**Kick-off: pallet block feeding robot**

Our customers nail pallets. Their chipboard blocks arrive stacked on 1,200 x 800 mm pallets with sheets between the layers, and a person feeds them to the line by hand. We want a robot that takes one 1,200 mm row at a time, sets it on the conveyor, and puts the sheets in a holder. We build to order, about 12 a year.

**Work**
- Row of up to 15 kg, sometimes with blocks missing, and up to 2 degrees out of level.
- Upper faces from 240 to 1,700 mm above the floor; lift each row at least 150 mm before moving it sideways.
- Pallet, holder and conveyor stand in one lane; the outermost stations are 2.5 m apart.
- 1.5 m/s along the lane, 0.8 m/s vertically, two shifts, in chipboard dust.

**Place**
- Forklifts use the lane's far side, so that stays clear. We get a floor strip beside the lane, starting at the pallet's edge: 1,400 mm wide, 4.7 m long, 3.3 m headroom.
- The concrete varies by 15 mm.
- Supply: 400 V three-phase, 2 kW of motor power in all, air at 6 bar.
- Customers unload with their own forklift: 650 kg at most.

**Safety**
- The customer fences the cell. Stops are category 1 to EN 60204-1.
- If power fails, nothing may sink, the row stays held, and sideways motion ends within 0.5 m.
- If a limit switch fails at full speed, the ends must stop the robot without bending its frame.

**Cost**
Works cost under EUR 32,000, without cabinet and fence.

**Our shop**
We are a small machine builder with sheet-metal, welding and machining sections. The mill takes 650 x 450 mm, and two fitters assemble each machine.

**Design reasoning**

**Reaching over the pallet from one side**

The lane's far side belongs to forklifts, so everything that stands on the floor must fit the strip. An overhead gantry would have to span the 1,200 mm pallet and put legs on the forklift side. A bought jointed arm at the middle of the strip would need sqrt(1.30² + 1.25²) = 1.80 m of reach to the outermost rows, with a 1.3 m tool and a wrist to keep it parallel. I expect that arm and its controller to take most of the EUR 32,000.

A row only has to move along the lane and up and down. Two straight axes do that: a column on a floor track, with a cantilever arm over the lane. I put the track's centre 700 mm from the pallet's edge. At 640 mm the bar would hang centred on the row, but its end would reach 54 mm over the forklifts' side. The floor plates reach 550 mm, so 150 mm stays free, and the middle of a row is 1,300 mm from the column's centre, 60 mm beyond the bar's.

The track's length adds up from 815 mm of trolley over its shock absorbers, 2,995 mm of free travel, two strokes of 75 and two times 20 mm for plunger head and end plate: 4,000 mm.

I estimate 310 kg moving along the track with a row on board, and 55 kg moving up and down.

**Two belts and two kilowatts**

Travel could run on a rack, but that wants a true seat over 4 m and grease in chipboard dust. I use a fixed AT10 belt, 50 wide, which two idlers wrap round a 32-tooth pulley on the trolley. One turn is 320 mm, so 1.5 m/s through 16:1 is 4,500 rpm. A 1 kW servo then gives 1,000 x 0.9 / 1.5 = 600 N continuously. The drive limits the peak to 6 N m, or about 1,690 N, which accelerates 310 kg at 5.5 m/s². The belt's pretension is 1,800 N, above that peak, so its slack side stays on the teeth. The clamps see about 3,500 N, and ribs carry it from the end plates into the cross ties.

The lift motor could ride on the slide, but it would add almost 9 kg to the lifted mass and take a power cable up with it. I leave it at the column's foot, driving a belt that rises inside the column and returns behind it. At 20:1 the motor turns at 3,000 rpm for 0.8 m/s and gives 3.2 x 20 x 0.9 / 0.0509 = 1,130 N, against 540 N of weight. So there is no counterweight.

The lift's peak torque is 9.6 x 20 x 0.9 = 173 N m. On the 21 mm left under the coupling's keyway, the C45 shaft sees 95 MPa; it yields in shear at about 175. The jaw coupling takes 320 N m at peak and the pulley's locking bush 600 N m. Both reducers are ordered for 180 N m at peak.

Both motors have spring brakes. The lift's holds 4.5 x 20 / 0.0509 = 1,770 N.

**Column and arm**

A stock 180 x 180 x 8 tube would do for the column. I fold a 4 mm shell and close it with an 8 mm back plate that takes the rail screws; this saves about 42 kg. With stock tube and a 45 kg counterweight the machine would come to almost 650 kg.

The hanging arm, tool and row put about 400 N m on the column. With a second moment of some 16 million mm⁴ over 2.2 m, that turns the column's top by 0.26 mrad, or 0.3 mm at the row's middle.

The hard case is an emergency stop while lowering at the lift's full torque, should its drive's stop limit fail: I estimate 2,000 N m at the arm's root, still to be tested. That is 1,800 N at the bar, or 1,800 x 1.24 = 2,230 N m about the column's middle. The slide's guide blocks are 320 mm apart on two rails, so each takes 2,230 / 0.32 / 2 = 3.5 kN sideways. Friction under four M10 screws alone would let the arm creep, so two fitted 12 mm dowels, 185 mm apart, take 10.8 kN each, or 96 MPa in shear, where soft steel pins break at about 240.

The arm is a box of laser-cut 5052 sheet, 302 mm deep at the root and 37 at the tip. Its webs are 4 mm trusses.

**Straight rails on frames we cannot mill**

Track, column and welded trolley are all larger than 650 x 450 mm. Outside machining of three frames a machine works against the cost aim. Instead, the four rails lie on beds of steel-filled epoxy, 3 mm thick with shoulders, cast against ground straightedges. The trolley's block seats are cast the same way, 1 mm thick. Welding distortion then ends up in the resin.

At twelve a year nothing pays for a die. Frames are sawn tube and laser-cut, folded sheet, which asks for flat parts and simple bends. Milling is kept mostly for pieces that locate something. Each motor's reducer sits on a milled plate and four turned spacers. The spacers' seats and the shaft bearing's bore in the drive housing are machined in one set-up before welding, so the coupling runs true.

**A row that is never quite level**

Suction cups would each need a valve or restrictor for missing blocks, and a place that suits the blocks. I use one stock aluminium tube, 80 x 40 x 4, with 32 ports of 1.5 mm over slotted foam. Each port is its own restrictor. With every port open at 20 kPa, air enters at 183 m/s through 0.65 x 56.5 mm², or about 400 l/min; the ejector draws 1,400 l/min unthrottled. A full row covers 29 slots of 1,363 mm², which hold 790 N against 150 N of load.

The bar hangs on two sprung rods, 545 mm apart, with 30 mm of float. It pivots on a pin at each, and one rod has a slot, so the bar can tilt 3.2 degrees without bending the rods. At 18 mm of float the springs push with 2 x 6 x 31 = 372 N, which beds the foam. An optical distance sensor sees the bar rise.

**Leads, assembly and service**

One energy chain lies in a trough beside the travel belt and carries two motor cables, a signal cable, an earth lead and the air tube. A second climbs the column with air and signals. The ejector rides on the slide, so its vacuum hoses only run along the arm. The vacuum valve is open without current, so a power failure leaves the suction on while the air lasts.

The frame is levelled first, then rails, trolley and its chain go on. The column is fitted out lying on trestles, hoisted on and held by eight M12 bolts. Belts, drives, slide, arm and bar follow. The cover under the motors goes on before them; the other three close last. The lift belt's clamp has screws of its own, so the slide comes off without opening the belt. Worn foam peels off.

**Check against the brief**

The model lacks the air receiver and its non-return valve, which are due before release: see power failure below.

- 15 kg row: met for the drives and for a full row. Rows with gaps, and the grip in an emergency stop while lowering, are to be tested. At peak torque the lift could brake at (3,400 - 540) / 55 = 52 m/s², leaving out the rotor's inertia to be on the safe side, and the row would pull 15 x (52 + 9.8) = 927 N on 790 N of grip. So its drive limits the stop to 15 m/s², which takes 21 mm and pulls 372 N.
- Sheets: the same bar lifts them, by a strip 80 mm wide; to be tested.
- Heights: met. Between limit switches the foam's face runs from 200 to 1,940 mm. Pressing on the lowest row needs about 212; a pallet that stands 15 mm low takes 3 mm off the press. Over the highest row, 240 mm of lift remains.
- Stations 2.5 m apart: met, 2,835 mm between switches.
- Speeds and motor power: met by calculation, with two 1 kW motors on 400 V. The ejector runs on 6 bar.
- Out of level by 2 degrees: met along the row, 3.2. Across the bar's 80 mm it is 2.8 mm, which the 40 mm of foam takes up.
- Far side clear: met. Nothing stands there, and overhead the bar's end stays 1,900 - 1,894 = 6 mm inside the pallet's far edge. Welding and levelling errors could use that up, so the track must be set out from the bar's end.
- Floor strip: met. Apart from the arm and its tool, the machine lies between 150 and 1,291 mm from the pallet's edge, is 4,210 mm long over the belt's tension rods, and 2,946 mm high.
- Floor: met. The M20 feet raise the track by almost 50 mm, though they lower it by only 4, so it is set from the floor's highest point.
- Mass: 485 kg estimated by group, about 560 kg summed piece by piece. Met on either figure; to be weighed.
- Dust and two shifts: double wipers on the guide blocks, sealed flange bearings, and 6204 bearings with seals in the idlers. To be tested; the life of guides, belts and keyed shafts must be worked out from the customer's cycles.
- Category 1 stop: provided for, with both drives braking before their torque is cut; to be tested.
- Power failure: missed for the row. Both brakes close, and the lift's 1,770 N hold 540 N of weight, so nothing sinks, but the row is held only while there is air pressure. Before release an air receiver behind a non-return valve must feed the ejector for the time it takes to prop the row from below. That time has to be worked out with the customer, and the receiver sized by it. At 400 l/min of supply air, falling from 6 to 4 bar, each minute takes 200 litres of receiver, so it costs money and a good deal of room by the cabinet. The travel's 1,410 N stop 310 kg in 0.25 m, which leaves 0.17 s for the brake to act. To be tested.
- Failed switch: two absorbers take (349 + 127) / 2 = 238 J each of their 300. I estimate that the frame stays straight. Guide blocks like the slide's would reach 1.1 times their static rating at the trolley's rear, so the trolley has the longer ones, rated 30% higher, which reach 1.1 / 1.3 = 0.85. Blocks and rails must still be inspected afterwards. To be tested. Not shown for the lift: its two rubber buffers at each end get 0.5 x 55 x 0.8² = 18 J, plus the spinning rotor's energy, and up to 3,390 + 540 N of push. Their stroke and the arm's load must be worked out before release, and shock absorbers fitted if they fall short.
- Cost: not costed, which must be done before release. The two-axis layout, cast rail beds, stock tube and laser-cut sheet serve it.

One more point stays open. A switch trips only 80 mm before the absorbers touch, while braking from full speed takes 0.21 m. An overrun at full speed therefore always ends in the absorbers. Earlier switches would cost travel, but 2,995 - 2 x 210 = 2,575 mm still spans the 2.5 m. So each flag must grow by 130 mm, plus the way run before braking begins. The stations leave 37 mm at each end for that, or 25 ms at full speed.

design.py (build123d, millimetres) builds the pieces and their assembly, and ends with product, the parts list, where each made piece names the folder of its shop programs. Its other words: bodies: what moves as one, the first standing still; joins: how the copies of a body hold; joints: a tree, each at 0 in the pose drawn; stops: copies that meet at the end of a range; loops: pins that close a linkage; couples: gears, screws, belts and cables; followers: pushed along until they touch; springs: their two ends; cables: drawn only; order: each copy with the way it comes from, and how far; show: about six seconds of the product at work; stands: false if it is held, hung or bolted down; mounted: what a wall, door or bench holds; along: threaded on before the wire is fixed; carries: the load of its use; yearly: how many are made in a year; spec: the ratings, loads, sizes and flows of such a product; drives: what moves each axis; tools: tool points with their payload; unit: two parts of one bought reducer or screw. Part 1 of 4:

FILE: design.py
"""Pallet block feeder: a column travels on a floor track and lifts a truss arm with a sprung vacuum bar."""
import math
from itertools import accumulate

from build123d import *


# ---------------------------------------------------------------- sizes
# Track
TRACK_L = 4000
BEAM_W, BEAM_H, BEAM_T, BEAM_R = 80, 120, 4, 8
BEAM_X, BEAM_Z, BEAM_OUT = 325, 35, 6
BEAM_TOP, TIE_TOP = BEAM_Z + BEAM_H, BEAM_Z + BEAM_W
TIE_L, TIE_T, TIE_R = 2 * BEAM_X - BEAM_W, 6, 12  # the wall takes M6 threads
END_T = 8
TIE_Y = (END_T + BEAM_H / 2, TRACK_L / 2, TRACK_L - END_T - BEAM_H / 2)
TIE_SCREW_Y, TIE_EARTH_X = 35, 85
BEAM_PLAY = 1.6  # the end plates hang on the beams' tops with this much room
RIB_X, RIB_T, RIB_L, RIB_FLAT, RIB_TOP = 22, 8, 108, 38, 206  # a pair takes the belt's pull from end plate to cross tie, and the tension block rides on it
COVER_IN, COVER_OUT, COVER_TOP, COVER_CHAMFER, COVER_SKIRT, COVER_LIP = 270, 435, 330, 35, 165, 25
COVER_T, COVER_R, COVER_GAP, COVER_SLOT = 1.5, 2, 4, 10  # thickness and slots
COVER_L = (TRACK_L - COVER_GAP) / 2 - END_T
COVER_LINE = [(COVER_OUT, COVER_SKIRT), (COVER_OUT, COVER_TOP - COVER_CHAMFER), (COVER_OUT - COVER_CHAMFER, COVER_TOP), (COVER_IN, COVER_TOP), (COVER_IN, COVER_TOP - COVER_LIP)]
COVER_SCREW_X, COVER_SCREW_Z, COVER_SCREW_Y = (298, 362), (204, 264), 27
EAR_SCREWS = [(x, 304) for x in COVER_SCREW_X] + [(402, z) for z in COVER_SCREW_Z]
LINING_X, LINING_Z, LINING_CHAMFER = COVER_OUT - COVER_T, COVER_TOP - COVER_T, COVER_CHAMFER - 0.5
LINING = [(LINING_X, LINING_Z - LINING_CHAMFER), (LINING_X - LINING_CHAMFER, LINING_Z)]
TAB_T = 8
TAB_OUTLINE = [(385, 185), (LINING_X, 185), *LINING, (278, LINING_Z), (278, 286), (363, 286), (385, 264)]
POST_W, POST_T, POST_R, POST_Z, POST_ACCESS_D = 90, 6, 8, 137, 20
POST_LINE = [(BEAM_X + BEAM_W / 2, POST_Z), (LINING_X, POST_Z), *LINING, (282, LINING_Z)]
END_HALF = [(480, 20), (480, 60), (COVER_OUT, 100), *COVER_LINE[1:4], (222, 282), (175, 280), (150, 268), (45, 268), (20, 280)]
END_WINDOW = [(30, 115), (62, 86), (160, 86), (160, 136), (218, 136), (218, 152), (180, 205), (30, 205)]
END_EYES, END_EYE_D, END_RING_R = [(160, 106), (240, 106)], 42, 46
FOOT_L, FOOT_T, FOOT_R, FOOT_TIP, FOOT_FLAT = 120, 5, 6, 32, 45
FOOT_LINE = [(-BEAM_H / 2, BEAM_W), (-BEAM_H / 2, 0), (BEAM_H / 2, 0), (BEAM_H / 2, BEAM_W)]
STUD_X, STUD_D, STUD_PITCH, STUD_L, STUD_PLAIN, STUD_SPIGOT = 440, 20, 2.5, 100, 5, 16
FLOOR_L, FLOOR_W, FLOOR_T, FLOOR_SHIFT = 140, 120, 8, 40
ANCHORS = [(85, -35), (85, 35)]
FLAG_W, FLAG_H, FLAG_L, FLAG_T, FLAG_LEAD = 30, 60, 210, 3, 80  # a switch trips so far before the shock absorbers touch

# Size 25 profile rails and their low blocks
RAIL_W, RAIL_H, RAIL_PITCH, RAIL_END, RAIL_SEAT, RAIL_HOLE = 23, 22, 60, 20, 13, 7
BLOCK_W, BLOCK_H, BLOCK_L, BLOCK_PITCH = 48, 36, 84, 35
LONG_BLOCK_L, LONG_BLOCK_PITCH = 104.6, 50  # the trolley's blocks, which must bear a run into the shock absorbers at full speed
STRIP_W, STRIP_T = 30, 10  # bright flat bar takes the rail's screws
BED_T, BED_LIP = 3, 3  # the frames are too long for the mill: seat and shoulders are cast on them against ground straightedges, set level and parallel to 0.02
TRAVEL_RAIL_L, TRAVEL_RAIL_Y, LIFT_RAIL_L, LIFT_RAIL_X, LIFT_RAIL_Z = 3820, 120, 2260, 64, 500

# Trolley
DECK_Y, DECK_T = 3440, 12
BLOCK_BED_L, BLOCK_BED_T = 80, 1  # the welded trolley is too large for the mill: the blocks' seats are cast on it against the rails' straightedges
TRAVEL_RAIL_Z = BEAM_TOP + STRIP_T + BED_T
DECK_Z = TRAVEL_RAIL_Z + BLOCK_H + BLOCK_BED_T
DECK_TOP = DECK_Z + DECK_T
DECK_HALF = [(48, -300), (48, -340), (275, -340), (290, -390), (360, -390), (360, -200), (286, -130), (286, 80), (360, 150), (360, 360), (48, 360), (48, 205)]  # the notches clear the tension blocks
DECK_WINDOW, DECK_WINDOW_Y, DECK_BLOCK_Y = (100, 340), -50, 270
DECK_SWITCH_X, DECK_SWITCH_Y, SWITCH_GAP, SWITCH_L = 250, (3118, 3745), 2, 60  # the gap is set by the switch's thread
DECK_EARTH = (152, 3370)
SIDE_RIB_X, SIDE_RIB_T, SIDE_RIB_L, SIDE_RIB_H, SIDE_RIB_END, SIDE_RIB_TAPER = 270, 8, 620, 75, 30, 120  # they carry the column to the blocks, and run between flags and beams
CROSS_RIB_W, CROSS_RIB_H = 40, 25  # flat bar that keeps the blocks from rolling, and passes over flags, chain and cables
# Two shock absorbers an end stop 310 kg from 1.5 m/s with the drive still pushing: 240 J and 3600 N each
ABSORBER_D, ABSORBER_PITCH, ABSORBER_L, ABSORBER_STROKE, ABSORBER_Y = 33, 1.5, 160, 75, (2990, 3805)  # under the covers
PLUNGER_D, PLUNGER_HEAD, LOCK_RING = 10, (28, 12), (ABSORBER_D, 42, 8)
BRACKET_LEG, BRACKET_H, BRACKET_HOLE, BRACKET_SCREW_X, BRACKET_Y = 70, 42, 33.5, 22, (3050, 3670)
ANGLE_T, ANGLE_SCREWS = 10, (24, 47)
TRAVEL = (END_T + PLUNGER_HEAD[1] - ABSORBER_Y[0], TRACK_L - END_T - PLUNGER_HEAD[1] - ABSORBER_Y[1])  # with the plungers pushed home
FLAG_Y = (DECK_SWITCH_Y[0] + TRAVEL[0] + ABSORBER_STROKE + FLAG_LEAD - FLAG_L, DECK_SWITCH_Y[1] + TRAVEL[1] - ABSORBER_STROKE - FLAG_LEAD)

# Column. Sizes along the track are measured from its front face.
COLUMN_Y, COLUMN_W, COLUMN_Z, COLUMN_TOP = 3460, 180, 250, 2940
SHELL_T, SHELL_R, BACK_T, CAP_T = 4, 5, 8, 8  # a folded shell closed by the plate that carries the rails
COLUMN_L, COLUMN_BACK = COLUMN_TOP - CAP_T - COLUMN_Z, COLUMN_Y + COLUMN_W
SHELL_LINE = [(-COLUMN_W / 2, COLUMN_W - BACK_T), (-COLUMN_W / 2, 0), (COLUMN_W / 2, 0), (COLUMN_W / 2, COLUMN_W - BACK_T)]
SHELL_SLOT, SHELL_SLOT_AT = (55, 20), (40, 1062)  # in the left wall
SHELL_HOLE, SHELL_HOLE_Y = 56, 140  # round the lift shaft; a key reaches the locking bush through it
PAD_T, PAD_X, PAD_Y = 12, (75, 235), (-75, 270)
PAD_TOP = DECK_TOP + PAD_T
PAD_BOLTS, PAD_DOWEL = [(205, y) for y in (-48, 26, 140, 240)], (150, 190)
DOWEL_TIGHT, DOWEL_FREE = 9.98, 10.2  # the dowels place a piece until its bolts clamp it; the free holes allow for the jigs' 0.1
CHEEK_T, CHEEK_TOP, HOOD_Z, HOOD_L, HOOD_T = 10, 660, 455, 280, 5
CHEEK_X = COLUMN_W / 2 + CHEEK_T
CHEEK_OUTLINE = [(-335, PAD_TOP), (260, PAD_TOP), (260, 300), (228, 484), (COLUMN_W, 484), (COLUMN_W, CHEEK_TOP), (-25, CHEEK_TOP), (-65, HOOD_Z + 12), (-HOOD_L - 5, HOOD_Z + 12), (-HOOD_L - 5, 330), (-335, 290)]
GUSSET_T, GUSSET_W, GUSSET_Y, GUSSET_EYE, GUSSET_EYE_D = 8, 120, (-16, 60), (36, 52), 42

# Belt drives: AT10 belts 50 wide on pulleys of 32 teeth
BELT_W, BELT_T, BELT_PITCH, BELT_Z = 50, 2, 10, 224
PULLEY_TEETH, PULLEY_D, PULLEY_W, PULLEY_WINDOW = 32, 100, 60, (72, 130)
DEGREES_PER_MM = 360 / (PULLEY_TEETH * BELT_PITCH)
TRAVEL_AXIS, LIFT_AXIS, TOP_AXIS = (-205, 385), (148, 420), (148, 2865)
IDLER_D, IDLER_W, IDLER_WEB_D = 80, 76, 41
IDLER_AXES = [(TRAVEL_AXIS[0] + s * (PULLEY_D / 2 + BELT_T + IDLER_D / 2), BELT_Z + IDLER_D / 2) for s in (-1, 1)]
BEARING_BORE, BEARING_D, BEARING_W, AXLE_COLLAR = 20, 47, 14, 27  # ball bearing 6204
IDLER_PLAY, PULLEY_PLAY = 0.5, 0.5  # for the scatter of the welded cheeks; an idler's nuts draw them onto its sleeves
AXLE_L, AXLE_THREAD, AXLE_PITCH, AXLE_NUT_T = 234, 20, 1.5, 10  # M20 x 1.5 at both ends
AXLE_SLOT, AXLE_SLOT_FLARE = BEARING_BORE + 0.2, 4  # the belt pulls each axle up into its slots
SHAFT_D, SHAFT_FIT, COLLAR_D, SHAFT_HOLE = 25, 0.02, 34, 38
TOP_SEAT_D = 30  # the top pulley carries both strands of the lift belt, which is tensioned to 2000 N
LOCK_BUSH, LOCK_SCREW, LOCK_SPREAD = (30, 55, 40), (10, 6), 0.08  # a keyless bush locks each driving pulley on its shaft
KEY_W, KEY_H, KEY_SEAT, PULLEY_KEY_L, COUPLING_KEY_L = 8, 7, 4, 50, 28  # DIN 6885
UNIT_BOLTS, UNIT_BASE, UNIT_RING, UNIT_SET, UNIT_RECESS = 99, 16, (2, 36), 31, (40, 8)  # oval flange bearing unit, 25 bore
UNIT_SPIGOT, UNIT_SEAT = (60, 3.5), 60.02  # the drive shafts' units are centred in the cheeks
LOCK_WASHER, TIP_HOLE = (10.7, 16.6, 2.5), 12
SPACER_D, SPACER_L, SPACER_Y, SPACER_Z = 20, 138, 58, 42
SPACER_WALL, SPACER_END_D, SPACER_END_L = 5, 19, 8  # the turned ends centre the mount on the cheek's bore
CHEEK_SEAT, MOUNT_SEAT = (SPACER_END_D + 0.04, 2), (SPACER_END_D - 0.04, 6)  # a slip fit and a press fit
MOUNT_L, MOUNT_W, MOUNT_T = 146, 110, 12
MOUNT_X = CHEEK_X + SPACER_L
COUPLING_D, COUPLING_L, COUPLING_HUB, COUPLING_X = 65, 90, 35, 142
HUB_SLIT, HUB_SCREW_X, HUB_SCREW_SEAT = 2, -24, 9  # each hub is slit and clamped
REDUCER_SPIGOT, REDUCER_PCD, REDUCER_SQUARE, REDUCER_D, ADAPTER_L = 80, 100, 90, 80, 48
REDUCER_SHAFT = MOUNT_X + MOUNT_T - (COUPLING_X + COUPLING_L - COUPLING_HUB)
MOTOR_SPIGOT, MOTOR_PCD, MOTOR_SQUARE, MOTOR_SHAFT, MOTOR_FLANGE = 70, 90, 80, 19, 10
TRAVEL_REDUCER_L, LIFT_REDUCER_L, TRAVEL_MOTOR_L, LIFT_MOTOR_L = 64, 98, 170, 195
TRAVEL_RATIO, LIFT_RATIO = 16, 20
SOCKET_RISE, SOCKET_BACK, PLUG_L = 70, 50, 65
CLAMP_W, CLAMP_L, CLAMP_T, CLAMP_Y, CLAMP_SCREW_X, CLAMP_SCREW_PITCH = 75, 110, 15, 105, 30, 40
CLAMP_GAP = (7.9, 5, 2.5)  # for an AT10 tooth; its flanks have the cutter's 60 degrees
TENSION_T, TENSION_NOSE, TENSION_THREAD, TENSION_ROD_L = 11, 32, 21, 140
BELT_WAY, BELT_LIP, BELT_LIP_L = BELT_W + 1, 1.5, 80
TENSION_Z = BELT_Z - BELT_T / 2  # the rod lies in the line of the belt's cords
TENSION_L, TENSION_END = CLAMP_L + 1 + TENSION_NOSE, -CLAMP_L / 2 - 1 - TENSION_NOSE
TAKEUP_T, TAKEUP_Y, TAKEUP_Z, TAKEUP_STEP, TAKEUP_SLOT = 12, 85, (2710, 2780, 2850), 2912, 12
TAKEUP_OUTLINE = [(60, 2662), (COLUMN_W, 2662), (COLUMN_W, 2934), (118, 2934), (112, TAKEUP_STEP), (60, TAKEUP_STEP)]
NUT_STRIP = (36, 200, 10)

# Lift slide
SLIDE_W, SLIDE_H, SLIDE_T, SLIDE_Z, SLIDE_BLOCK_Z = 260, 430, 15, 2450, 160
SLIDE_Y = COLUMN_BACK + BED_T + BLOCK_H
SLIDE_BACK = SLIDE_Y + SLIDE_T
LIFT = (-1720, 80)
BUFFER_D, BUFFER_L, BUFFER_H, ANGLE_LEG, ANGLE_W = 40, 60, 47, 60, 40
LIFT_BELT_Y = COLUMN_Y + LIFT_AXIS[0] + PULLEY_D / 2
BELT_PAD_T, LIFT_CLAMP_Z = SLIDE_Y - LIFT_BELT_Y - BELT_T, 56
BELT_PAD_L, BELT_PAD_SCREW, BELT_PAD_DOWEL_Z = 2 * LIFT_CLAMP_Z + CLAMP_L, (12, 85), 40
SLIDE_SWITCHES = [(103, 0), (103, 100)]
LIFT_FLAG_LEG, LIFT_FLAG_T, LIFT_FLAG_L, LIFT_FLAG_Y, LIFT_FLAG_LEAD = 25, 4, 45, COLUMN_BACK + 15, 30  # they stand clear of the column's steel, and trip so far before the buffers
LIFT_FLAG_Z = (SLIDE_Z + SLIDE_SWITCHES[0][1] + LIFT[0] + LIFT_FLAG_LEAD - LIFT_FLAG_L, SLIDE_Z + SLIDE_SWITCHES[1][1] + LIFT[1] - LIFT_FLAG_LEAD)
BLOCK_T, BLOCK_DEPTH, BLOCK_TOP = 30, 140, 2490  # the arm block
BLOCK_Z = SLIDE_Z - SLIDE_H / 2
BLOCK_X = (BLOCK_T - SLIDE_W) / 2
BLOCK_SCREW_Z, BLOCK_DOWEL_Z = (2295, 2335, 2390, 2430), (2270, 2455)  # two fitted dowels, far apart, carry the arm's moment into the slide
BLOCK_THREAD = 23  # for M10
ARM_DOWEL_D, ARM_DOWEL_L, ARM_DOWEL_DEPTH = 12, 35, 24  # ISO 2338
ARM_DOWEL_TIGHT, ARM_DOWEL_SLIP = ARM_DOWEL_D - 0.02, ARM_DOWEL_D + 0.03  # a press fit in the block and a slip fit in the anodised slide, both bored
ROOT_BOLT_Y, ROOT_BOLT_Z, ROOT_EYE_Z, ROOT_EYE_D, ROOT_DOWEL_Z = 56, (2252, 2362, 2472), 2410, 24, (2308, 2418)
LIP_ROOM = 32  # round a grommet's lip
EJECTOR, EJECTOR_AT, EJECTOR_SCREWS, EJECTOR_PORTS = (160, 70, 70), (-100, 2628), (-10, 70), (5, 45)  # behind the column
SILENCER_D, SILENCER_L = 78, 155
VALVE, VALVE_AT, VALVE_SCREWS = (70, 60, 40), (60, 2500), (-27, 27)
IO_BOX, IO_SCREWS, DECK_IO_AT, SLIDE_IO_AT = (120, 60, 26), (-52, 52), (155, 3766), (60, 2290)

# Arm
ARM_Y, ARM_Z, ARM_W = SLIDE_BACK + BLOCK_DEPTH / 2, 2185, 80
ROOT_T, ROOT_OVER = 12, 6
ARM_ROOT, ARM_KNEE, ARM_TIP, ARM_DEEP, ARM_THIN = -SLIDE_W / 2 - ROOT_T, -300, -1375, 302, 37
ARM_SLOPE = (ARM_DEEP - ARM_THIN) / (ARM_KNEE - ARM_TIP)
WEB_T, TOP_CHORD, LOW_CHORD, ARM_FLOOR_T, ROOF_DROP, ROOF_R = 4, 46, 36, 5, 24, 5
TIE_X = (-950, -700, -450)


def arm_top(x, drop=0):
    """A point of the arm's sloping edge, or so far under it."""
    return x, ARM_THIN + ARM_SLOPE * (x - ARM_TIP) - drop


ARM_WINDOWS = [[arm_top(-1190, TOP_CHORD), (-806, LOW_CHORD), arm_top(-852, TOP_CHORD)],
               [(-740, LOW_CHORD), (-536, LOW_CHORD), arm_top(-604, TOP_CHORD), arm_top(-795, TOP_CHORD)],
               [(-497, 88), (-298, 212), arm_top(-322, TOP_CHORD), arm_top(-548, TOP_CHORD)],
               [(-478, LOW_CHORD), (-280, LOW_CHORD), (-330, 138)]]
ROOF_LINE = [(ARM_ROOT, ARM_DEEP - ROOF_DROP), arm_top(ARM_KNEE, ROOF_DROP), arm_top(ARM_TIP + 3, ROOF_DROP)]
SEAT_L, SEAT_W, SEAT_T = 585, 70, 15

# Gripper
CARRIER_X, CARRIER_W, CARRIER_T = (-1450, -835), 80, 4
CARRIER_TOP = ARM_Z - SEAT_T
CARRIER_Z = CARRIER_TOP - CARRIER_W
CARRIER_SCREWS, LEAD_X, LEAD_D = [(x, y) for x in (-1350, -930) for y in (-22, 22)], -1130, 24
HANGER_X, FLOAT = (-1415, -870), 30
HEIGHT_SENSOR_X, CONTACT_SENSOR_X, VACUUM_SWITCH_X, GROMMET_X = -1272, -1232, -1025, -1315
FORK, FORK_RISE, TEE_ARM, TEE_RISE, VACUUM_SWITCH_L = 23, 75, 9, 24, 40
SWITCH_ROOM = 36  # the vacuum switch rises and leans in it with the bar
SENSOR_T, SENSOR_R, SENSOR_W, SENSOR_OUT = 3, 4, 36, 26
SENSOR_LINE = [(0, 45), (0, 0), (40, 0)]
BAR_X, BAR_L, BAR_W, BAR_H, BAR_Z = -1240, 1300, 80, 40, 1930
BAR_TOP = BAR_Z + BAR_H
BAR_T, BAR_R, END_CAP_T, END_CAP_STEP = 4, 5, 4, 2  # a stock tube with welded ends
BAR_PAD_T, SHOE_PAD = 10, (70, 60)  # welded pads take the threads, so that no screw opens the chamber
BAR_PAD_TOP = BAR_TOP + BAR_PAD_T
PORTS, PORT_PITCH, PORT_D = 32, 40, 1.5  # each port is a restrictor
FOAM_T, FOAM_SLOT = 20, (58, 26)  # soft EPDM, which 5 kPa squeezes by a quarter
GASKET_T, GASKET_GAP = 1, 0.8  # the gasket is squeezed by a fifth
ROD_D, ROD_FIT, ROD_FOOT_D, ROD_SOCKET, ROD_COLLAR = 16, 0.2, 20, 20, (22, 25)  # each spring stands on its rod's collar
PIN_D, PIN_L, PIN_TIGHT, ROD_EYE, ROD_EYE_Z, ROD_SLOT = 8, 50, 7.98, 8.1, 9, 11  # the bar tilts on two pins, and one rod's eye is a slot
BUSH_D, BUSH_L, BUSH_FLANGE_D, BUSH_FLANGE_T, BUSH_PRESS = 22, 12, 44, 5, 0.08  # a circlip holds it when the press has crept away
GROOVE_D, GROOVE_W, GROOVE_Z, CIRCLIP_T = 21, 1.3, CARRIER_T + 0.3, 1.2  # DIN 471 for 22
SHOE_D, SHOE_H, SHOE_SCREW_X = 58, 30, 21
SHOE_POCKET, PIN_SPOT = (24, ROD_FOOT_D + 0.2, ROD_SOCKET + 2), (12, 3)
STOP_D, STOP_T = 28, 4
SPRING_D, SPRING_WIRE, SPRING_COILS, SPRING_FREE = 30, 3, 7, 83  # 6 N/mm each: at 18 of float the foam bears 7 kPa
SHOE_TOP = BAR_PAD_TOP + SHOE_H
ROD_Z = SHOE_TOP - ROD_SOCKET
SPRING_Z = ROD_Z + ROD_COLLAR[1]
PIN_Z, TILT = ROD_Z + ROD_EYE_Z, math.degrees(math.asin(FLOAT / (HANGER_X[1] - HANGER_X[0])))
SPRING_L = CARRIER_Z - BUSH_FLANGE_T - SPRING_Z
ROD_L = CARRIER_TOP + BUSH_FLANGE_T - ROD_Z
MANIFOLD, MANIFOLD_X, MANIFOLD_SCREWS = (118, 80, 60), -1811, [(x, y) for x in (-46, 46) for y in (-30, 30)]
HOSE_PORTS, RISER_X, RISER_D = [(-12, 17), (12, 43)], 27, 20
BLOW_AT, BLOW_D, CLIP_X, BLOW_RISE = (-44, -12), 8, (4, 50), 16
HOSE_THREAD, BLOW_THREAD, CLIP_THREAD, RISER_OVER = 16, 12, 10, 11
G1, G12, G14, G18 = 33.25, 20.96, 13.16, 9.73  # pipe threads G1, G1/2, G1/4, G1/8

# Energy chains, pitch 56, 50 x 66 outside
LINK_P, LINK_H, LINK_W, LINK_CHEEK, LINK_PIN = 56, 50, 66, 3.9, 12
CHAIN_SPAN = 180  # twice the bend's radius, from the fixed run to the moving end
LINK_TURN, LINK_PLAY = 40, 0.2  # from straight, one way only but for the play of its pins
CHAIN_SCREW_X, CHAIN_SCREW_BACK, CHAIN_BASE = 15, 40, 4
TRAVEL_CHAIN_X, LIFT_CHAIN_X, LIFT_CHAIN_Z = 170, 195, 1158
TROUGH_W, TROUGH_H, TROUGH_T, TROUGH_R, TROUGH_END = 120, 40, 2, 2.5, 30
TROUGH_L = TIE_Y[1] - TIE_Y[0] - 2 * TIE_SCREW_Y + 2 * TROUGH_END
TROUGH_LINE = [(-TROUGH_W / 2, TROUGH_H), (-TROUGH_W / 2, 0), (TROUGH_W / 2, 0), (TROUGH_W / 2, TROUGH_H)]
STAND_W, STAND_T, STAND_R, STAND_BACK, STAND_SCREW_Y = 70, 5, 6, 30, 70  # carries the travel chain's moving end
STAND_H = TIE_TOP + TROUGH_T + CHAIN_SPAN - DECK_TOP
STAND_LINE = [(46, STAND_H), (0, STAND_H), (0, 0), (85, 0)]
PANEL_T, PANEL_R, PANEL_X, PANEL_Y, PANEL_SOCKETS, PANEL_Z = 4, 5, (38, 210), 3940, (60, 96, 132, 168), 168
SOCKET_HOLE, SOCKET_NUT_T = 20.5, 4  # for M20 x 1.5
PANEL_LINE = [(0, 76), (0, 0), (46, 0)]
GUIDE_Y, GUIDE_DEPTH, GUIDE_GAP, GUIDE_T, GUIDE_R, GUIDE_Z, GUIDE_L = 3524, 107, 76, 3, 4, 1080, 1690
GUIDE_OUT_T = 5
GUIDE_LINE = [(0, 0), (0, GUIDE_DEPTH), (-38, GUIDE_DEPTH)]
GUIDE_SCREW_X, GUIDE_SCREW_Z = 131, (1150, 1536, 2048, 2560)
GUIDE_WEB, GUIDE_WEB_Z = (58, 1600, 6), 1040
WEB_WINDOW, WEB_WINDOW_X, WEB_WINDOW_Z = (30, 80), 123, (1446, 1626)
STRAP_T, STRAP_Z, GUIDE_FOOT_H = 8, (1322, 2546), 60
CHAIN_TAB_T, CHAIN_TAB_X, CHAIN_TAB_H, CHAIN_TAB_SCREWS = 10, (100, 230), 48, [(116, -12), (116, 12)]

PITCH = {4: 0.7, 5: 0.8, 6: 1, 8: 1.25, 10: 1.5, 12: 1.75, G1: 2.309, G12: 1.814, G14: 1.337, G18: 0.907}
CORE = {4: 3.3, 5: 4.2, 6: 5, 8: 6.8, 10: 8.5, 12: 10.2, G12: 19, G14: 11.8, G18: 8.8}
CLEAR = {4: 4.5, 5: 5.5, 6: 6.6, 8: 9, 10: 11, 12: 13.5, 20: 22}
COUNTERBORE, SUNK = {6: 11, 8: 15}, 6.5
X, Y, Z = Vector(1, 0, 0), Vector(0, 1, 0), Vector(0, 0, 1)
ON, UNDER = (Align.CENTER, Align.CENTER, Align.MIN), (Align.CENTER, Align.CENTER, Align.MAX)


# ---------------------------------------------------------------- features
def face(x, y, z, up=Z, along=None):
    """The plane through a point that looks toward up."""
    return Plane((x, y, z), x_dir=(Y if abs(up.X) > 0.9 else X) if along is None else along, z_dir=up)


def at(x, y, z, up=Z, along=None):
    return face(x, y, z, up, along).location


def both(points):
    """Half an outline and its mirror image about the y axis."""
    return [*points, *[(-x, y) for x, y in reversed(points)]]


def grid(dx, dy, x=0, y=0):
    return [(x + i * dx, y + j * dy) for i in (-1, 1) for j in (-1, 1)]


def square_on(pcd):
    return grid(pcd / math.sqrt(8), pcd / math.sqrt(8))


def rail_holes(length):
    return range(RAIL_END, length, RAIL_PITCH)


def clamp_screws(y=0):
    return [(s * CLAMP_SCREW_X, y + k * CLAMP_SCREW_PITCH) for s in (-1, 1) for k in (-1, 0, 1)]


def unit_bolts(axis):
    return [(axis[0], axis[1] + s * UNIT_BOLTS / 2) for s in (-1, 1)]


def outline(points, radius=0):
    """A closed outline with rounded corners, as a sketch."""
    turning = sum(a[0] * b[1] - a[1] * b[0] for a, b in zip(points, [*points[1:], points[0]]))
    with BuildSketch(mode=Mode.PRIVATE) as sketch:
        Polygon(*(points if turning > 0 else points[::-1]), align=None)
        if radius:
            fillet(sketch.vertices(), radius)
    return sketch.sketch


def folded(line, thickness, radius):
    """The section of a folded sheet. The line is its outside and only turns left."""
    ways = [(Vector(b) - Vector(a)).normalized() for a, b in zip(line, line[1:])]
    sides = [Z.cross(w) for w in ways]
    inside = [Vector(p) + (a + b) * (thickness / (1 + a.dot(b))) for p, a, b in zip(line, [sides[0], *sides], [*sides, sides[-1]])]
    with BuildSketch(mode=Mode.PRIVATE) as sketch:
        with BuildLine():
            FilletPolyline(*line, radius=radius + thickness)
            FilletPolyline(*inside, radius=radius)
            Line(line[0], inside[0])
            Line(line[-1], inside[-1])
        make_face()
    return sketch.sketch


def drill(plane, spots, d, depth):
    with Locations(*[plane.location * Pos(*spot) for spot in spots]):
        Cylinder(d / 2, depth, align=UNDER, mode=Mode.SUBTRACT)


def tap(plane, spots, d, depth):
    """Blind threads, drilled three pitches deeper."""
    drill(plane, spots, d, depth)
    drill(plane, spots, CORE[d], depth + math.ceil(3 * PITCH[d]))


def lead_in(plane, spots, d, size=0.5):
    with Locations(*[plane.location * Pos(*spot) for spot in spots]):
        Cone(d / 2, d / 2 + size, size, align=UNDER, mode=Mode.SUBTRACT)


def counterbore(plane, spots, d, depth, head):
    drill(plane, spots, CLEAR[d], depth)
    drill(plane, spots, COUNTERBORE[d], head)


def top(z):
    return Plane.XY.offset(z)


def rounds(*steps, plane=Plane.XY, mode=Mode.ADD):
    """Cylinders (d, from, to) on the plane's axis."""
    for d, a, b in steps:
        with Locations(plane.offset(a)):
            Cylinder(d / 2, b - a, align=ON, mode=mode)


def turned(profile):
    """A half section (d, z), for revolving about z."""
    return Plane.XZ * outline([(d / 2, z) for d, z in profile])


def sleeve_profile(bore, d, length, edge=0.5):
    return [(bore + 2 * edge, 0), (d - 2 * edge, 0), (d, edge), (d, length - edge), (d - 2 * edge, length), (bore + 2 * edge, length), (bore, length - edge), (bore, edge)]


# ---------------------------------------------------------------- track
def make_beam():
    with BuildPart() as part:
        with BuildSketch():
            RectangleRounded(BEAM_W, BEAM_H, BEAM_R)
            RectangleRounded(BEAM_W - 2 * BEAM_T, BEAM_H - 2 * BEAM_T, BEAM_R - BEAM_T, mode=Mode.SUBTRACT)
        extrude(amount=TRACK_L + 2 * BEAM_OUT)
    return part.part


def make_cross_tie():
    with BuildPart() as part:
        with BuildSketch():
            RectangleRounded(BEAM_H, BEAM_W, TIE_R)
            RectangleRounded(BEAM_H - 2 * TIE_T, BEAM_W - 2 * TIE_T, TIE_R - TIE_T, mode=Mode.SUBTRACT)
        extrude(amount=TIE_L)
        drill(face(0, BEAM_W / 2, TIE_L / 2 + TRAVEL_CHAIN_X, Y), grid(TIE_SCREW_Y, CHAIN_SCREW_X), 6, TIE_T)
        drill(face(0, BEAM_W / 2, TIE_L / 2 + TIE_EARTH_X, Y), [(-TIE_SCREW_Y, 0)], 6, TIE_T)
    return part.part


def make_tension_rib():
    high = RIB_TOP - TIE_TOP
    with BuildPart() as part:
        extrude(outline([(TIE_R, 0), (RIB_L, 0), (RIB_L, 12), (RIB_FLAT, high), (0, high), (0, TIE_R)]), RIB_T)
    return part.part


def make_rail_strip():
    with BuildPart() as part:
        Box(STRIP_W, STRIP_T, TRAVEL_RAIL_L, align=ON)
        drill(face(0, STRIP_T / 2, 0, Y, Z), [(s, 0) for s in rail_holes(TRAVEL_RAIL_L)], 6, STRIP_T)
    return part.part


def make_end_plate():
    with BuildSketch() as window:
        add(outline(END_WINDOW))
        with Locations(END_EYES[0]):
            Circle(END_RING_R, mode=Mode.SUBTRACT)
        fillet(window.vertices(), 5)
    with BuildPart() as part:
        with BuildSketch():
            add(outline(both(END_HALF), 6))
            add(window.sketch, mode=Mode.SUBTRACT)
            mirror(window.sketch, Plane.YZ, mode=Mode.SUBTRACT)
            with Locations(*both([(BEAM_X, BEAM_Z + (BEAM_H - BEAM_PLAY) / 2)])):
                RectangleRounded(BEAM_W + BEAM_PLAY, BEAM_H + BEAM_PLAY, BEAM_R, mode=Mode.SUBTRACT)
        extrude(amount=END_T)
        drill(top(END_T), both(END_EYES), END_EYE_D, END_T)
        drill(top(END_T), both(EAR_SCREWS), CLEAR[8], END_T)
        drill(top(END_T), [(0, TENSION_Z)], CLEAR[12], END_T)
    return part.part


def make_foot_bracket():
    with BuildPart() as part:
        extrude(folded(FOOT_LINE, FOOT_T, FOOT_R), FOOT_L, dir=Z)
        with BuildSketch(Plane.ZY):
            Polygon((FOOT_L, FOOT_TIP), (FOOT_L, BEAM_W), (FOOT_FLAT, BEAM_W), align=None)
        extrude(amount=BEAM_H, both=True, mode=Mode.SUBTRACT)
        drill(face(0, 0, STUD_X - BEAM_X - BEAM_W / 2, -Y), [(0, 0)], CLEAR[20], FOOT_T)
    return part.part


def make_floor_plate():
    with BuildPart() as part:
        with BuildSketch():
            with Locations((FLOOR_SHIFT, 0)):
                RectangleRounded(FLOOR_L, FLOOR_W, 8)
        extrude(amount=FLOOR_T)
        drill(top(FLOOR_T), [(0, 0)], STUD_SPIGOT + 0.4, FLOOR_T)
        drill(top(FLOOR_T), ANCHORS, CLEAR[12], FLOOR_T)
    return part.part


STUD_PROFILE = [(STUD_SPIGOT - 1, -5), (STUD_SPIGOT, -4.5), (STUD_SPIGOT, 0), (STUD_D, 0), (STUD_D, STUD_L - 2), (STUD_D - 4, STUD_L)]


def make_levelling_stud():
    with BuildPart() as part:
        revolve(turned([(0, STUD_PROFILE[0][1]), *STUD_PROFILE, (0, STUD_L)]), Axis.Z)
    return part.part


def make_limit_flag():
    with BuildPart() as part:
        with BuildSketch():
            RectangleRounded(FLAG_W, FLAG_H, 2 * FLAG_T)
            RectangleRounded(FLAG_W - 2 * FLAG_T, FLAG_H - 2 * FLAG_T, FLAG_T, mode=Mode.SUBTRACT)
        extrude(amount=FLAG_L)
    return part.part


def make_cover_post():
    rows = [POST_W / 2 + s * COVER_SCREW_Y for s in (-1, 1)]
    with BuildPart() as part:
        extrude(folded(POST_LINE, POST_T, POST_R), POST_W, dir=Z)
        drill(face(0, LINING_Z, 0, Y, Z), [(s, x) for s in rows for x in COVER_SCREW_X], 6, POST_T)
        drill(face(BEAM_X, LINING_Z, POST_W / 2, Y), [(0, 0)], POST_ACCESS_D, POST_T)  # over a rail screw
        drill(face(LINING_X, 0, 0, X), [(z, s) for s in rows for z in COVER_SCREW_Z], 6, POST_T)
    return part.part


def make_right_cover():
    row = COVER_SCREW_Y - COVER_GAP / 2
    with BuildPart() as part:
        extrude(folded(COVER_LINE, COVER_T, COVER_R), COVER_L, dir=Z)
        for plane, places in ((face(0, COVER_TOP, 0, Y, Z), COVER_SCREW_X), (face(COVER_OUT, 0, 0, X, Z), [-z for z in COVER_SCREW_Z])):
            with BuildSketch(plane):
                with Locations(*[(row, place) for place in places]):
                    SlotOverall(COVER_SLOT, CLEAR[6])
            extrude(amount=-COVER_T, mode=Mode.SUBTRACT)
    return part.part


def make_left_cover():
    right = make_right_cover()
    with BuildPart() as part:
        mirror(right, top(COVER_L / 2))
    return part.part


def make_cover_tab():
    with BuildPart() as part:
        extrude(outline(TAB_OUTLINE, 6), TAB_T)
        drill(top(TAB_T), EAR_SCREWS, 8, TAB_T)
    return part.part


def make_chain_trough():
    with BuildPart() as part:
        extrude(folded(TROUGH_LINE, TROUGH_T, TROUGH_R), TROUGH_L, dir=Z)
        drill(face(0, 0, TROUGH_L / 2, -Y), grid(CHAIN_SCREW_X, TROUGH_L / 2 - TROUGH_END), CLEAR[6], TROUGH_T)
    return part.part


def make_socket_panel():
    with BuildPart() as part:
        extrude(folded(PANEL_LINE, PANEL_T, PANEL_R), PANEL_X[1] - PANEL_X[0], dir=Z)
        drill(face(0, PANEL_Z - TIE_TOP, 0, -X, Z), [(x - PANEL_X[0], 0) for x in PANEL_SOCKETS], SOCKET_HOLE, PANEL_T)
        drill(face(TIE_Y[2] + TIE_SCREW_Y - PANEL_Y, 0, TRAVEL_CHAIN_X - PANEL_X[0], -Y), [(0, -CHAIN_SCREW_X), (0, CHAIN_SCREW_X)], CLEAR[6], PANEL_T)
    return part.part


def make_tension_block():
    """A plate on the belt's back, and a nose that hangs down before the belt's end to take the rod."""
    drop = BELT_Z - RIB_TOP
    with BuildPart() as part:
        with BuildSketch(top(-drop)):
            with Locations((0, TENSION_END)):
                RectangleRounded(CLAMP_W, TENSION_L, 3, align=(Align.CENTER, Align.MIN))
        extrude(amount=drop + TENSION_T)
        with BuildSketch(top(-BELT_LIP)):
            with Locations((0, TENSION_END + TENSION_NOSE)):
                Rectangle(CLAMP_W, TENSION_L, align=(Align.CENTER, Align.MIN))
        extrude(amount=-drop, mode=Mode.SUBTRACT)
        with BuildSketch():
            with Locations((0, TENSION_END + TENSION_NOSE)):
                Rectangle(CLAMP_W, TENSION_L - TENSION_NOSE - BELT_LIP_L, align=(Align.CENTER, Align.MIN))
                Rectangle(BELT_WAY, TENSION_L, align=(Align.CENTER, Align.MIN))
        extrude(amount=-BELT_LIP, mode=Mode.SUBTRACT)
        counterbore(top(TENSION_T), clamp_screws(), 6, TENSION_T + BELT_LIP, SUNK)
        tap(face(0, TENSION_END, TENSION_Z - BELT_Z, -Y), [(0, 0)], 12, TENSION_THREAD)
    return part.part


def tooth_line(count, root, tip, height):
    """A row of AT10 teeth or gaps that hang from y = 0, centred on x = 0."""
    return [((k - (count - 1) / 2) * BELT_PITCH + dx, dy) for k in range(count) for dx, dy in ((-root / 2, 0), (-tip / 2, -height), (tip / 2, -height), (root / 2, 0))]


CLAMP_TEETH = CLAMP_L // BELT_PITCH


def make_clamp_plate():
    with BuildPart() as part:
        Box(CLAMP_L, CLAMP_T, CLAMP_W, align=(Align.CENTER, Align.MAX, Align.CENTER))
        with BuildSketch():
            with GridLocations(BELT_PITCH, 0, CLAMP_TEETH, 1):
                add(outline(tooth_line(1, *CLAMP_GAP)))
        extrude(amount=CLAMP_W / 2, both=True, mode=Mode.SUBTRACT)
        drill(face(0, -CLAMP_T, 0, -Y, Z), clamp_screws(), 6, CLAMP_T)
    return part.part


# ---------------------------------------------------------------- energy chain paths
def bend_turns(pins):
    """The angles at the pins of a bend that is CHAIN_SPAN across; the first and the last are rolling in and out."""
    low, high = 0, 180 / pins
    while high - low > 1e-6:
        first = (low + high) / 2
        turns = [first, *[(180 - 2 * first) / (pins - 2)] * (pins - 2), first]
        span = sum(LINK_P * math.sin(math.radians(a)) for a in accumulate(turns))
        low, high = (first, high) if span < CHAIN_SPAN else (low, first)
    return turns


def chain_turns(links, bend_at):
    """The angle at each link's first pin, when the bend's middle is a pin or half a link so many links from the fixed end."""
    bend = bend_turns(6 if bend_at % 1 else 7)
    return ([0] * round(bend_at - (len(bend) - 1) / 2) + bend + [0] * links)[:links]


def chain_places(start, links, bend_at):
    """Where each link lies, and last the moving end's pin. A link runs along its x and bends toward its y."""
    places, here = [], start
    for turn in chain_turns(links, bend_at):
        places.append(here := here * Rot(0, 0, turn))
        here = here * Pos(LINK_P, 0, 0)
    return [*places, here]


TRAVEL_LINKS, TRAVEL_BEND, LIFT_LINKS, LIFT_BEND = 37, 8, 36, 29.5
TRAVEL_CHAIN_START = at(TRAVEL_CHAIN_X, TIE_Y[1] - TIE_SCREW_Y - CHAIN_SCREW_BACK, TIE_TOP + TROUGH_T + LINK_H / 2, -X, -Y)
LIFT_CHAIN_START = at(LIFT_CHAIN_X, GUIDE_Y + LINK_H / 2, LIFT_CHAIN_Z, -X, Z)
*TRAVEL_CHAIN, TRAVEL_PIN = chain_places(TRAVEL_CHAIN_START, TRAVEL_LINKS, TRAVEL_BEND)
*LIFT_CHAIN, LIFT_PIN = chain_places(LIFT_CHAIN_START, LIFT_LINKS, LIFT_BEND)
TRAVEL_END_Y = round(TRAVEL_PIN.position.Y + CHAIN_SCREW_BACK, 1)
LIFT_END_Z = round(LIFT_PIN.position.Z - CHAIN_SCREW_BACK, 1)
STAND_Y = TRAVEL_END_Y - STAND_BACK


# ---------------------------------------------------------------- trolley and column
DECK_BLOCKS = grid(BEAM_X, DECK_BLOCK_Y)
DECK_BLOCK_SCREWS = [p for x, y in DECK_BLOCKS for p in grid(BLOCK_PITCH / 2, LONG_BLOCK_PITCH / 2, x, y)]
BRACKET_SCREWS = [(s, side * BRACKET_SCREW_X) for s in ANGLE_SCREWS for side in (-1, 1)]
DECK_BRACKET_SCREWS = both([(BEAM_X + x, y + way * s) for y, way in zip(BRACKET_Y, (1, -1)) for s, x in BRACKET_SCREWS])
DECK_SWITCHES = [(DECK_SWITCH_X, y - DECK_Y) for y in DECK_SWITCH_Y]
STAND_SCREWS = [(TRAVEL_CHAIN_X + s * CHAIN_SCREW_X, STAND_Y + STAND_SCREW_Y) for s in (-1, 1)]
CROSS_RIB_Y = (DECK_Y - (SIDE_RIB_L - CROSS_RIB_W) / 2, COLUMN_Y + PAD_BOLTS[-1][1])


def make_trolley_deck():
    with BuildPart() as part:
        with BuildSketch():
            add(outline(both(DECK_HALF), 8))
            with Locations((0, DECK_WINDOW_Y)):
                RectangleRounded(*DECK_WINDOW, 25, mode=Mode.SUBTRACT)
        extrude(amount=DECK_T)
        column, track = face(0, COLUMN_Y - DECK_Y, DECK_T), face(0, -DECK_Y, DECK_T)
        drill(top(DECK_T), DECK_BLOCK_SCREWS, CLEAR[6], DECK_T)
        drill(track, DECK_BRACKET_SCREWS, 8, DECK_T)
        drill(top(DECK_T), DECK_SWITCHES, 12, DECK_T)  # M12 x 1
        drill(column, both(PAD_BOLTS), 12, DECK_T)
        drill(column, both([PAD_DOWEL]), DOWEL_TIGHT, DECK_T)
        lead_in(column, both([PAD_DOWEL]), DOWEL_TIGHT)
        drill(track, STAND_SCREWS + [DECK_EARTH], 6, DECK_T)
        drill(track, [(DECK_IO_AT[0] + s, DECK_IO_AT[1]) for s in IO_SCREWS], 5, DECK_T)
    return part.part


def make_side_rib():
    half = SIDE_RIB_L / 2
    with BuildPart() as part:
        extrude(outline(both([(half, 0), (half, -SIDE_RIB_END), (half - SIDE_RIB_TAPER, -SIDE_RIB_H)])), SIDE_RIB_T)
    return part.part


def make_cross_rib():
    with BuildPart() as part:
        Box(CROSS_RIB_W, CROSS_RIB_H, 2 * SIDE_RIB_X, align=ON)
        drill(face(0, CROSS_RIB_H / 2, SIDE_RIB_X, Y, Z), both([(PAD_BOLTS[-1][0], 0)]), CLEAR[12], CROSS_RIB_H)  # room for the tap and the tips of the column's rear bolts
    return part.part


def angle_section(leg, wall):
    with BuildSketch(mode=Mode.PRIVATE) as sketch:
        Rectangle(leg, wall, align=Align.MIN)
        Rectangle(wall, leg, align=Align.MIN)
    return sketch.sketch


def make_absorber_bracket():
    with BuildPart() as part:
        extrude(angle_section(BRACKET_LEG, ANGLE_T), BRACKET_LEG / 2, both=True)
        drill(face(0, 0, 0, -Y), BRACKET_SCREWS, CLEAR[8], ANGLE_T)
        drill(face(0, BRACKET_H, 0, -X), [(0, 0)], BRACKET_HOLE, ANGLE_T)
    return part.part


def make_chain_stand():
    with BuildPart() as part:
        extrude(folded(STAND_LINE, STAND_T, STAND_R), STAND_W, dir=Z)
        drill(face(STAND_BACK, STAND_H, STAND_W / 2, Y, Z), both([(CHAIN_SCREW_X, 0)]), 6, STAND_T)
        drill(face(STAND_SCREW_Y, 0, STAND_W / 2, -Y, Z), both([(CHAIN_SCREW_X, 0)]), CLEAR[6], STAND_T)
    return part.part


def make_lift_flag():
    with BuildPart() as part:
        extrude(angle_section(LIFT_FLAG_LEG, LIFT_FLAG_T), LIFT_FLAG_L)
    return part.part


def make_buffer_angle():
    with BuildPart() as part:
        extrude(angle_section(ANGLE_LEG, ANGLE_T), ANGLE_W / 2, both=True)
        drill(face(0, 0, 0, -Y), [(s, 0) for s in ANGLE_SCREWS], CLEAR[8], ANGLE_T)
        drill(face(0, BUFFER_H, 0, -X), [(0, 0)], 8, ANGLE_T)
    return part.part


def make_foot_pad():
    with BuildPart() as part:
        extrude(outline([(PAD_X[i], PAD_Y[j]) for i, j in ((0, 0), (1, 0), (1, 1), (0, 1))], 10), PAD_T)
        drill(top(PAD_T), PAD_BOLTS, CLEAR[12], PAD_T)
        drill(top(PAD_T), [PAD_DOWEL], DOWEL_FREE, PAD_T)
        lead_in(top(PAD_T), [PAD_DOWEL], DOWEL_FREE)
        lead_in(face(*PAD_DOWEL, 0, -Z), [(0, 0)], DOWEL_FREE)
    return part.part


DRIVE_AXES = (TRAVEL_AXIS, LIFT_AXIS)
CHEEK_BOLTS = [p for axis in DRIVE_AXES for p in unit_bolts(axis)]
CHEEK_SPACERS = [p for axis in DRIVE_AXES for p in grid(SPACER_Y, SPACER_Z, *axis)]
CHEEK_SEAT_EDGE = 0.3


def cheek():
    """The pair is welded on mandrels through both bores."""
    flank = [(AXLE_SLOT / 2 + AXLE_SLOT_FLARE, PAD_TOP), (AXLE_SLOT / 2, PAD_TOP + 3 * AXLE_SLOT_FLARE), (AXLE_SLOT / 2, IDLER_AXES[0][1])]
    with BuildPart() as part:
        with BuildSketch():
            add(outline(CHEEK_OUTLINE, 6))
            with Locations(*[(y, 0) for y, z in IDLER_AXES]):
                add(outline(both(flank)), mode=Mode.SUBTRACT)
            with Locations(*IDLER_AXES):
                Circle(AXLE_SLOT / 2, mode=Mode.SUBTRACT)
        extrude(amount=CHEEK_T)
        drill(top(CHEEK_T), DRIVE_AXES, UNIT_SEAT, CHEEK_T)
        drill(top(CHEEK_T), CHEEK_BOLTS, 10, CHEEK_T)
    return part.part


def make_left_cheek():
    plate = cheek()
    with BuildPart() as part:
        add(plate)
        lead_in(face(0, 0, 0, -Z), [(y, -z) for y, z in DRIVE_AXES], UNIT_SEAT)
    return part.part


def make_right_cheek():
    plate = cheek()
    with BuildPart() as part:
        add(plate)
        lead_in(top(CHEEK_T), DRIVE_AXES, UNIT_SEAT)
        drill(top(CHEEK_T), CHEEK_SPACERS, 8, CHEEK_T)
        drill(top(CHEEK_T), CHEEK_SPACERS, *CHEEK_SEAT)
        lead_in(top(CHEEK_T), CHEEK_SPACERS, CHEEK_SEAT[0], CHEEK_SEAT_EDGE)
    return part.part


def make_hood():
    with BuildPart() as part:
        Box(COLUMN_W, HOOD_L, HOOD_T, align=ON)
    return part.part

def make_gusset():
    high = CHEEK_TOP - PAD_TOP - 8
    with BuildPart() as part:
        extrude(outline([(8, 0), (GUSSET_W, 0), (GUSSET_W, 15), (12, high), (0, high), (0, 8)]), GUSSET_T)
        drill(top(GUSSET_T), [GUSSET_EYE], GUSSET_EYE_D, GUSSET_T)
    return part.part


def make_column_shell():
    sides = face(COLUMN_W / 2, 0, -COLUMN_Z, X)
    with BuildPart() as part:
        extrude(folded(SHELL_LINE, SHELL_T, SHELL_R), COLUMN_L, dir=Z)
        drill(sides, [(SHELL_HOLE_Y, LIFT_AXIS[1])], SHELL_HOLE, COLUMN_W)
        drill(sides, unit_bolts(LIFT_AXIS), TIP_HOLE, COLUMN_W)  # room for the tips of the screws in the cheeks
        drill(sides, grid(SPACER_Y, SPACER_Z, *LIFT_AXIS)[:2], TIP_HOLE, SHELL_T)
        drill(sides, [(TAKEUP_Y, z) for z in TAKEUP_Z], CLEAR[10], COLUMN_W)
        with BuildSketch(sides):
            with Locations(TOP_AXIS):
                SlotCenterToCenter(TAKEUP_SLOT, SHAFT_HOLE, rotation=90)
        extrude(amount=-COLUMN_W, mode=Mode.SUBTRACT)
        with BuildSketch(sides.offset(-COLUMN_W)):
            with Locations(SHELL_SLOT_AT):
                SlotOverall(*SHELL_SLOT, rotation=90)
        extrude(amount=SHELL_T, mode=Mode.SUBTRACT)
    return part.part


LIFT_ANGLE_Z = (SLIDE_Z - SLIDE_H / 2 + LIFT[0] - BUFFER_L, SLIDE_Z + SLIDE_H / 2 + LIFT[1] + BUFFER_L)
LIFT_ANGLE_SCREWS = both([(LIFT_RAIL_X, z + way * s) for z, way in zip(LIFT_ANGLE_Z, (-1, 1)) for s in ANGLE_SCREWS])
LIFT_RAIL_SCREWS = [(s * LIFT_RAIL_X, LIFT_RAIL_Z + z) for s in (1, -1) for z in rail_holes(LIFT_RAIL_L)]


def make_column_back():
    with BuildPart() as part:
        with BuildSketch():
            Rectangle(COLUMN_W, COLUMN_L, align=(Align.CENTER, Align.MIN))
            with Locations((0, LIFT_AXIS[1] - COLUMN_Z)):
                RectangleRounded(*PULLEY_WINDOW, 10, mode=Mode.SUBTRACT)
            with Locations((0, COLUMN_L)):
                RectangleRounded(PULLEY_WINDOW[0], 2 * PULLEY_WINDOW[1] + TAKEUP_SLOT, 10, mode=Mode.SUBTRACT)
        extrude(amount=BACK_T)
        drill(face(0, -COLUMN_Z, BACK_T), LIFT_RAIL_SCREWS, 6, BACK_T)
        drill(face(0, -COLUMN_Z, BACK_T), LIFT_ANGLE_SCREWS, 8, BACK_T)
    return part.part


DRAW_SCREWS = both([(COLUMN_W / 2 + TAKEUP_T / 2, TAKEUP_Y)])


def make_column_cap():
    with BuildPart() as part:
        with BuildSketch():
            RectangleRounded(COLUMN_W, COLUMN_W, SHELL_R + SHELL_T, align=(Align.CENTER, Align.MIN))
            with Locations((0, TAKEUP_Y)):
                RectangleRounded(COLUMN_W + 36, 36, 8)
        extrude(amount=CAP_T)
        drill(top(CAP_T), DRAW_SCREWS, CLEAR[6], CAP_T)
    return part.part


def make_nut_strip():
    with BuildPart() as part:
        with BuildSketch():
            RectangleRounded(*NUT_STRIP[:2], 5)
        extrude(amount=NUT_STRIP[2])
        drill(top(NUT_STRIP[2]), [(0, z - TAKEUP_Z[1]) for z in TAKEUP_Z], 10, NUT_STRIP[2])
    return part.part


def make_takeup_plate():
    with BuildPart() as part:
        with BuildSketch():
            add(outline(TAKEUP_OUTLINE, 6))
            with Locations(*[(TAKEUP_Y, z) for z in TAKEUP_Z]):
                SlotCenterToCenter(TAKEUP_SLOT, 12, rotation=90, mode=Mode.SUBTRACT)
        extrude(amount=TAKEUP_T)
        drill(top(TAKEUP_T), [TOP_AXIS], SHAFT_HOLE, TAKEUP_T)
        drill(top(TAKEUP_T), unit_bolts(TOP_AXIS), 10, TAKEUP_T)
        tap(face(TAKEUP_Y, TAKEUP_STEP, TAKEUP_T / 2, Y), [(0, 0)], 6, 24)
    return part.part


def make_guide_web():
    with BuildPart() as part:
        with BuildSketch():
            Polygon((0, 0), (GUIDE_WEB[0], 45), GUIDE_WEB[:2], (0, GUIDE_WEB[1]), align=None)
            with Locations(*[(WEB_WINDOW_X - COLUMN_W / 2, z - GUIDE_WEB_Z) for z in WEB_WINDOW_Z]):
                RectangleRounded(*WEB_WINDOW, 6, mode=Mode.SUBTRACT)
        extrude(amount=GUIDE_WEB[2])
        drill(top(GUIDE_WEB[2]), [(GUIDE_SCREW_X - COLUMN_W / 2, z - GUIDE_WEB_Z) for z in GUIDE_SCREW_Z], 6, GUIDE_WEB[2])
    return part.part


def make_guide_inner_wall():
    with BuildPart() as part:
        extrude(folded(GUIDE_LINE, GUIDE_T, GUIDE_R), GUIDE_L, dir=Z)
        drill(face(GUIDE_SCREW_X - LIFT_CHAIN_X + GUIDE_GAP / 2, GUIDE_DEPTH, 0, Y, Z), [(z - GUIDE_Z, 0) for z in GUIDE_SCREW_Z], CLEAR[6], GUIDE_T)
    return part.part


def make_guide_outer_wall():
    with BuildPart() as part:
        with BuildSketch():
            RectangleRounded(GUIDE_DEPTH, GUIDE_L, 3, align=Align.MIN)
        extrude(amount=GUIDE_OUT_T)
    return part.part


def make_guide_strap():
    inner, wall, reach = GUIDE_GAP / 2 + GUIDE_T, GUIDE_GAP / 2 + GUIDE_OUT_T, LIFT_CHAIN_X - COLUMN_W / 2 - 1
    with BuildPart() as part:
        with BuildSketch():
            add(outline([(-reach, -18), (wall + 10, -18), (wall + 10, 45), (-reach, 45)], 4))
            with Locations((-inner, 0)):
                Rectangle(inner + wall, 45, align=Align.MIN, mode=Mode.SUBTRACT)
        extrude(amount=STRAP_T)
    return part.part


def make_guide_foot():
    with BuildPart() as part:
        with BuildSketch():
            RectangleRounded(GUIDE_GAP + 2 * GUIDE_OUT_T + 10, GUIDE_FOOT_H, 4, align=(Align.CENTER, Align.MIN))
        extrude(amount=STRAP_T)
        drill(top(STRAP_T), both([(CHAIN_SCREW_X, LIFT_CHAIN_Z - CHAIN_SCREW_BACK - GUIDE_Z)]), 6, STRAP_T)
    return part.part


# ---------------------------------------------------------------- drives
def shaft_profile(wall, end, seat):
    """A pulley shaft whose bearing units stand on faces at -wall and wall; seat: its diameter from the left unit up to the pulley's shoulder."""
    d, start, ring = SHAFT_D - SHAFT_FIT, -wall - UNIT_RING[1] - 4, wall + UNIT_RING[0]
    step = PULLEY_PLAY - ring
    return [(d - 2, start), (d, start + 1), (d, step), (seat - 2, step), (seat, step + 1), (seat, PULLEY_W / 2), (COLLAR_D, PULLEY_W / 2), (COLLAR_D, ring), (d, ring), (d, end - 1), (d - 2, end)]


TAKEUP_X = COLUMN_W / 2 + TAKEUP_T
LOCK_SEAT, TOP_SEAT = LOCK_BUSH[0] - SHAFT_FIT, TOP_SEAT_D - SHAFT_FIT
DRIVE_SHAFT = shaft_profile(CHEEK_X, COUPLING_X + COUPLING_HUB, LOCK_SEAT)
TOP_SHAFT = shaft_profile(TAKEUP_X, TAKEUP_X + UNIT_RING[1] + 4, TOP_SEAT)
PULLEY_KEY, COUPLING_KEY = (0, PULLEY_KEY_L), (COUPLING_X + COUPLING_HUB / 2, COUPLING_KEY_L)
KEY_FLOOR, TOP_KEY_FLOOR = SHAFT_D / 2 - KEY_SEAT, TOP_SEAT_D / 2 - KEY_SEAT


def pulley_shaft(profile, keys, floor):
    with BuildPart() as part:
        revolve(turned([(0, profile[0][1]), *profile, (0, profile[-1][1])]), Axis.Z)
        for middle, length in keys:
            with BuildSketch(face(0, floor, middle, Y, Z)):
                SlotOverall(length, KEY_W)
            extrude(amount=KEY_H, mode=Mode.SUBTRACT)
    return part.part


def make_drive_shaft():
    return pulley_shaft(DRIVE_SHAFT, [COUPLING_KEY], KEY_FLOOR)


def make_top_shaft():
    return pulley_shaft(TOP_SHAFT, [PULLEY_KEY], TOP_KEY_FLOOR)


TOP_SLEEVE = (TOP_SEAT_D + 0.2, COLLAR_D, TAKEUP_X + UNIT_RING[0] - PULLEY_W / 2 - PULLEY_PLAY)
IDLER_SLEEVE = (BEARING_BORE + 0.2, AXLE_COLLAR, (COLUMN_W - IDLER_PLAY - IDLER_W) / 2)
STOP_WASHER = (8.5, STOP_D, STOP_T)


def sleeve(sizes):
    with BuildPart() as part:
        revolve(turned(sleeve_profile(*sizes)), Axis.Z)
    return part.part


def make_top_sleeve():
    return sleeve(TOP_SLEEVE)


def make_idler_sleeve():
    return sleeve(IDLER_SLEEVE)


SPACER_TUBE_L = CHEEK_SEAT[1] + SPACER_L + MOUNT_SEAT[1]
SPACER_END = [(SPACER_END_D - 1, 0), (SPACER_END_D, 0.5), (SPACER_END_D, SPACER_END_L), (SPACER_D, SPACER_END_L)]


def make_spacer():
    half = [(SPACER_D - 2 * SPACER_WALL, 0), *SPACER_END]
    with BuildPart() as part:
        revolve(turned(half + [(d, SPACER_TUBE_L - z) for d, z in reversed(half)]), Axis.Z)
    return part.part


def make_stop_washer():
    return sleeve(STOP_WASHER)


IDLER_SEAT, AXLE_SEAT, IDLER_SHOULDER = BEARING_D - 0.02, BEARING_BORE - 0.02, IDLER_W / 2 - BEARING_W  # N7 against a shoulder for the turning ring; the standing one slides on
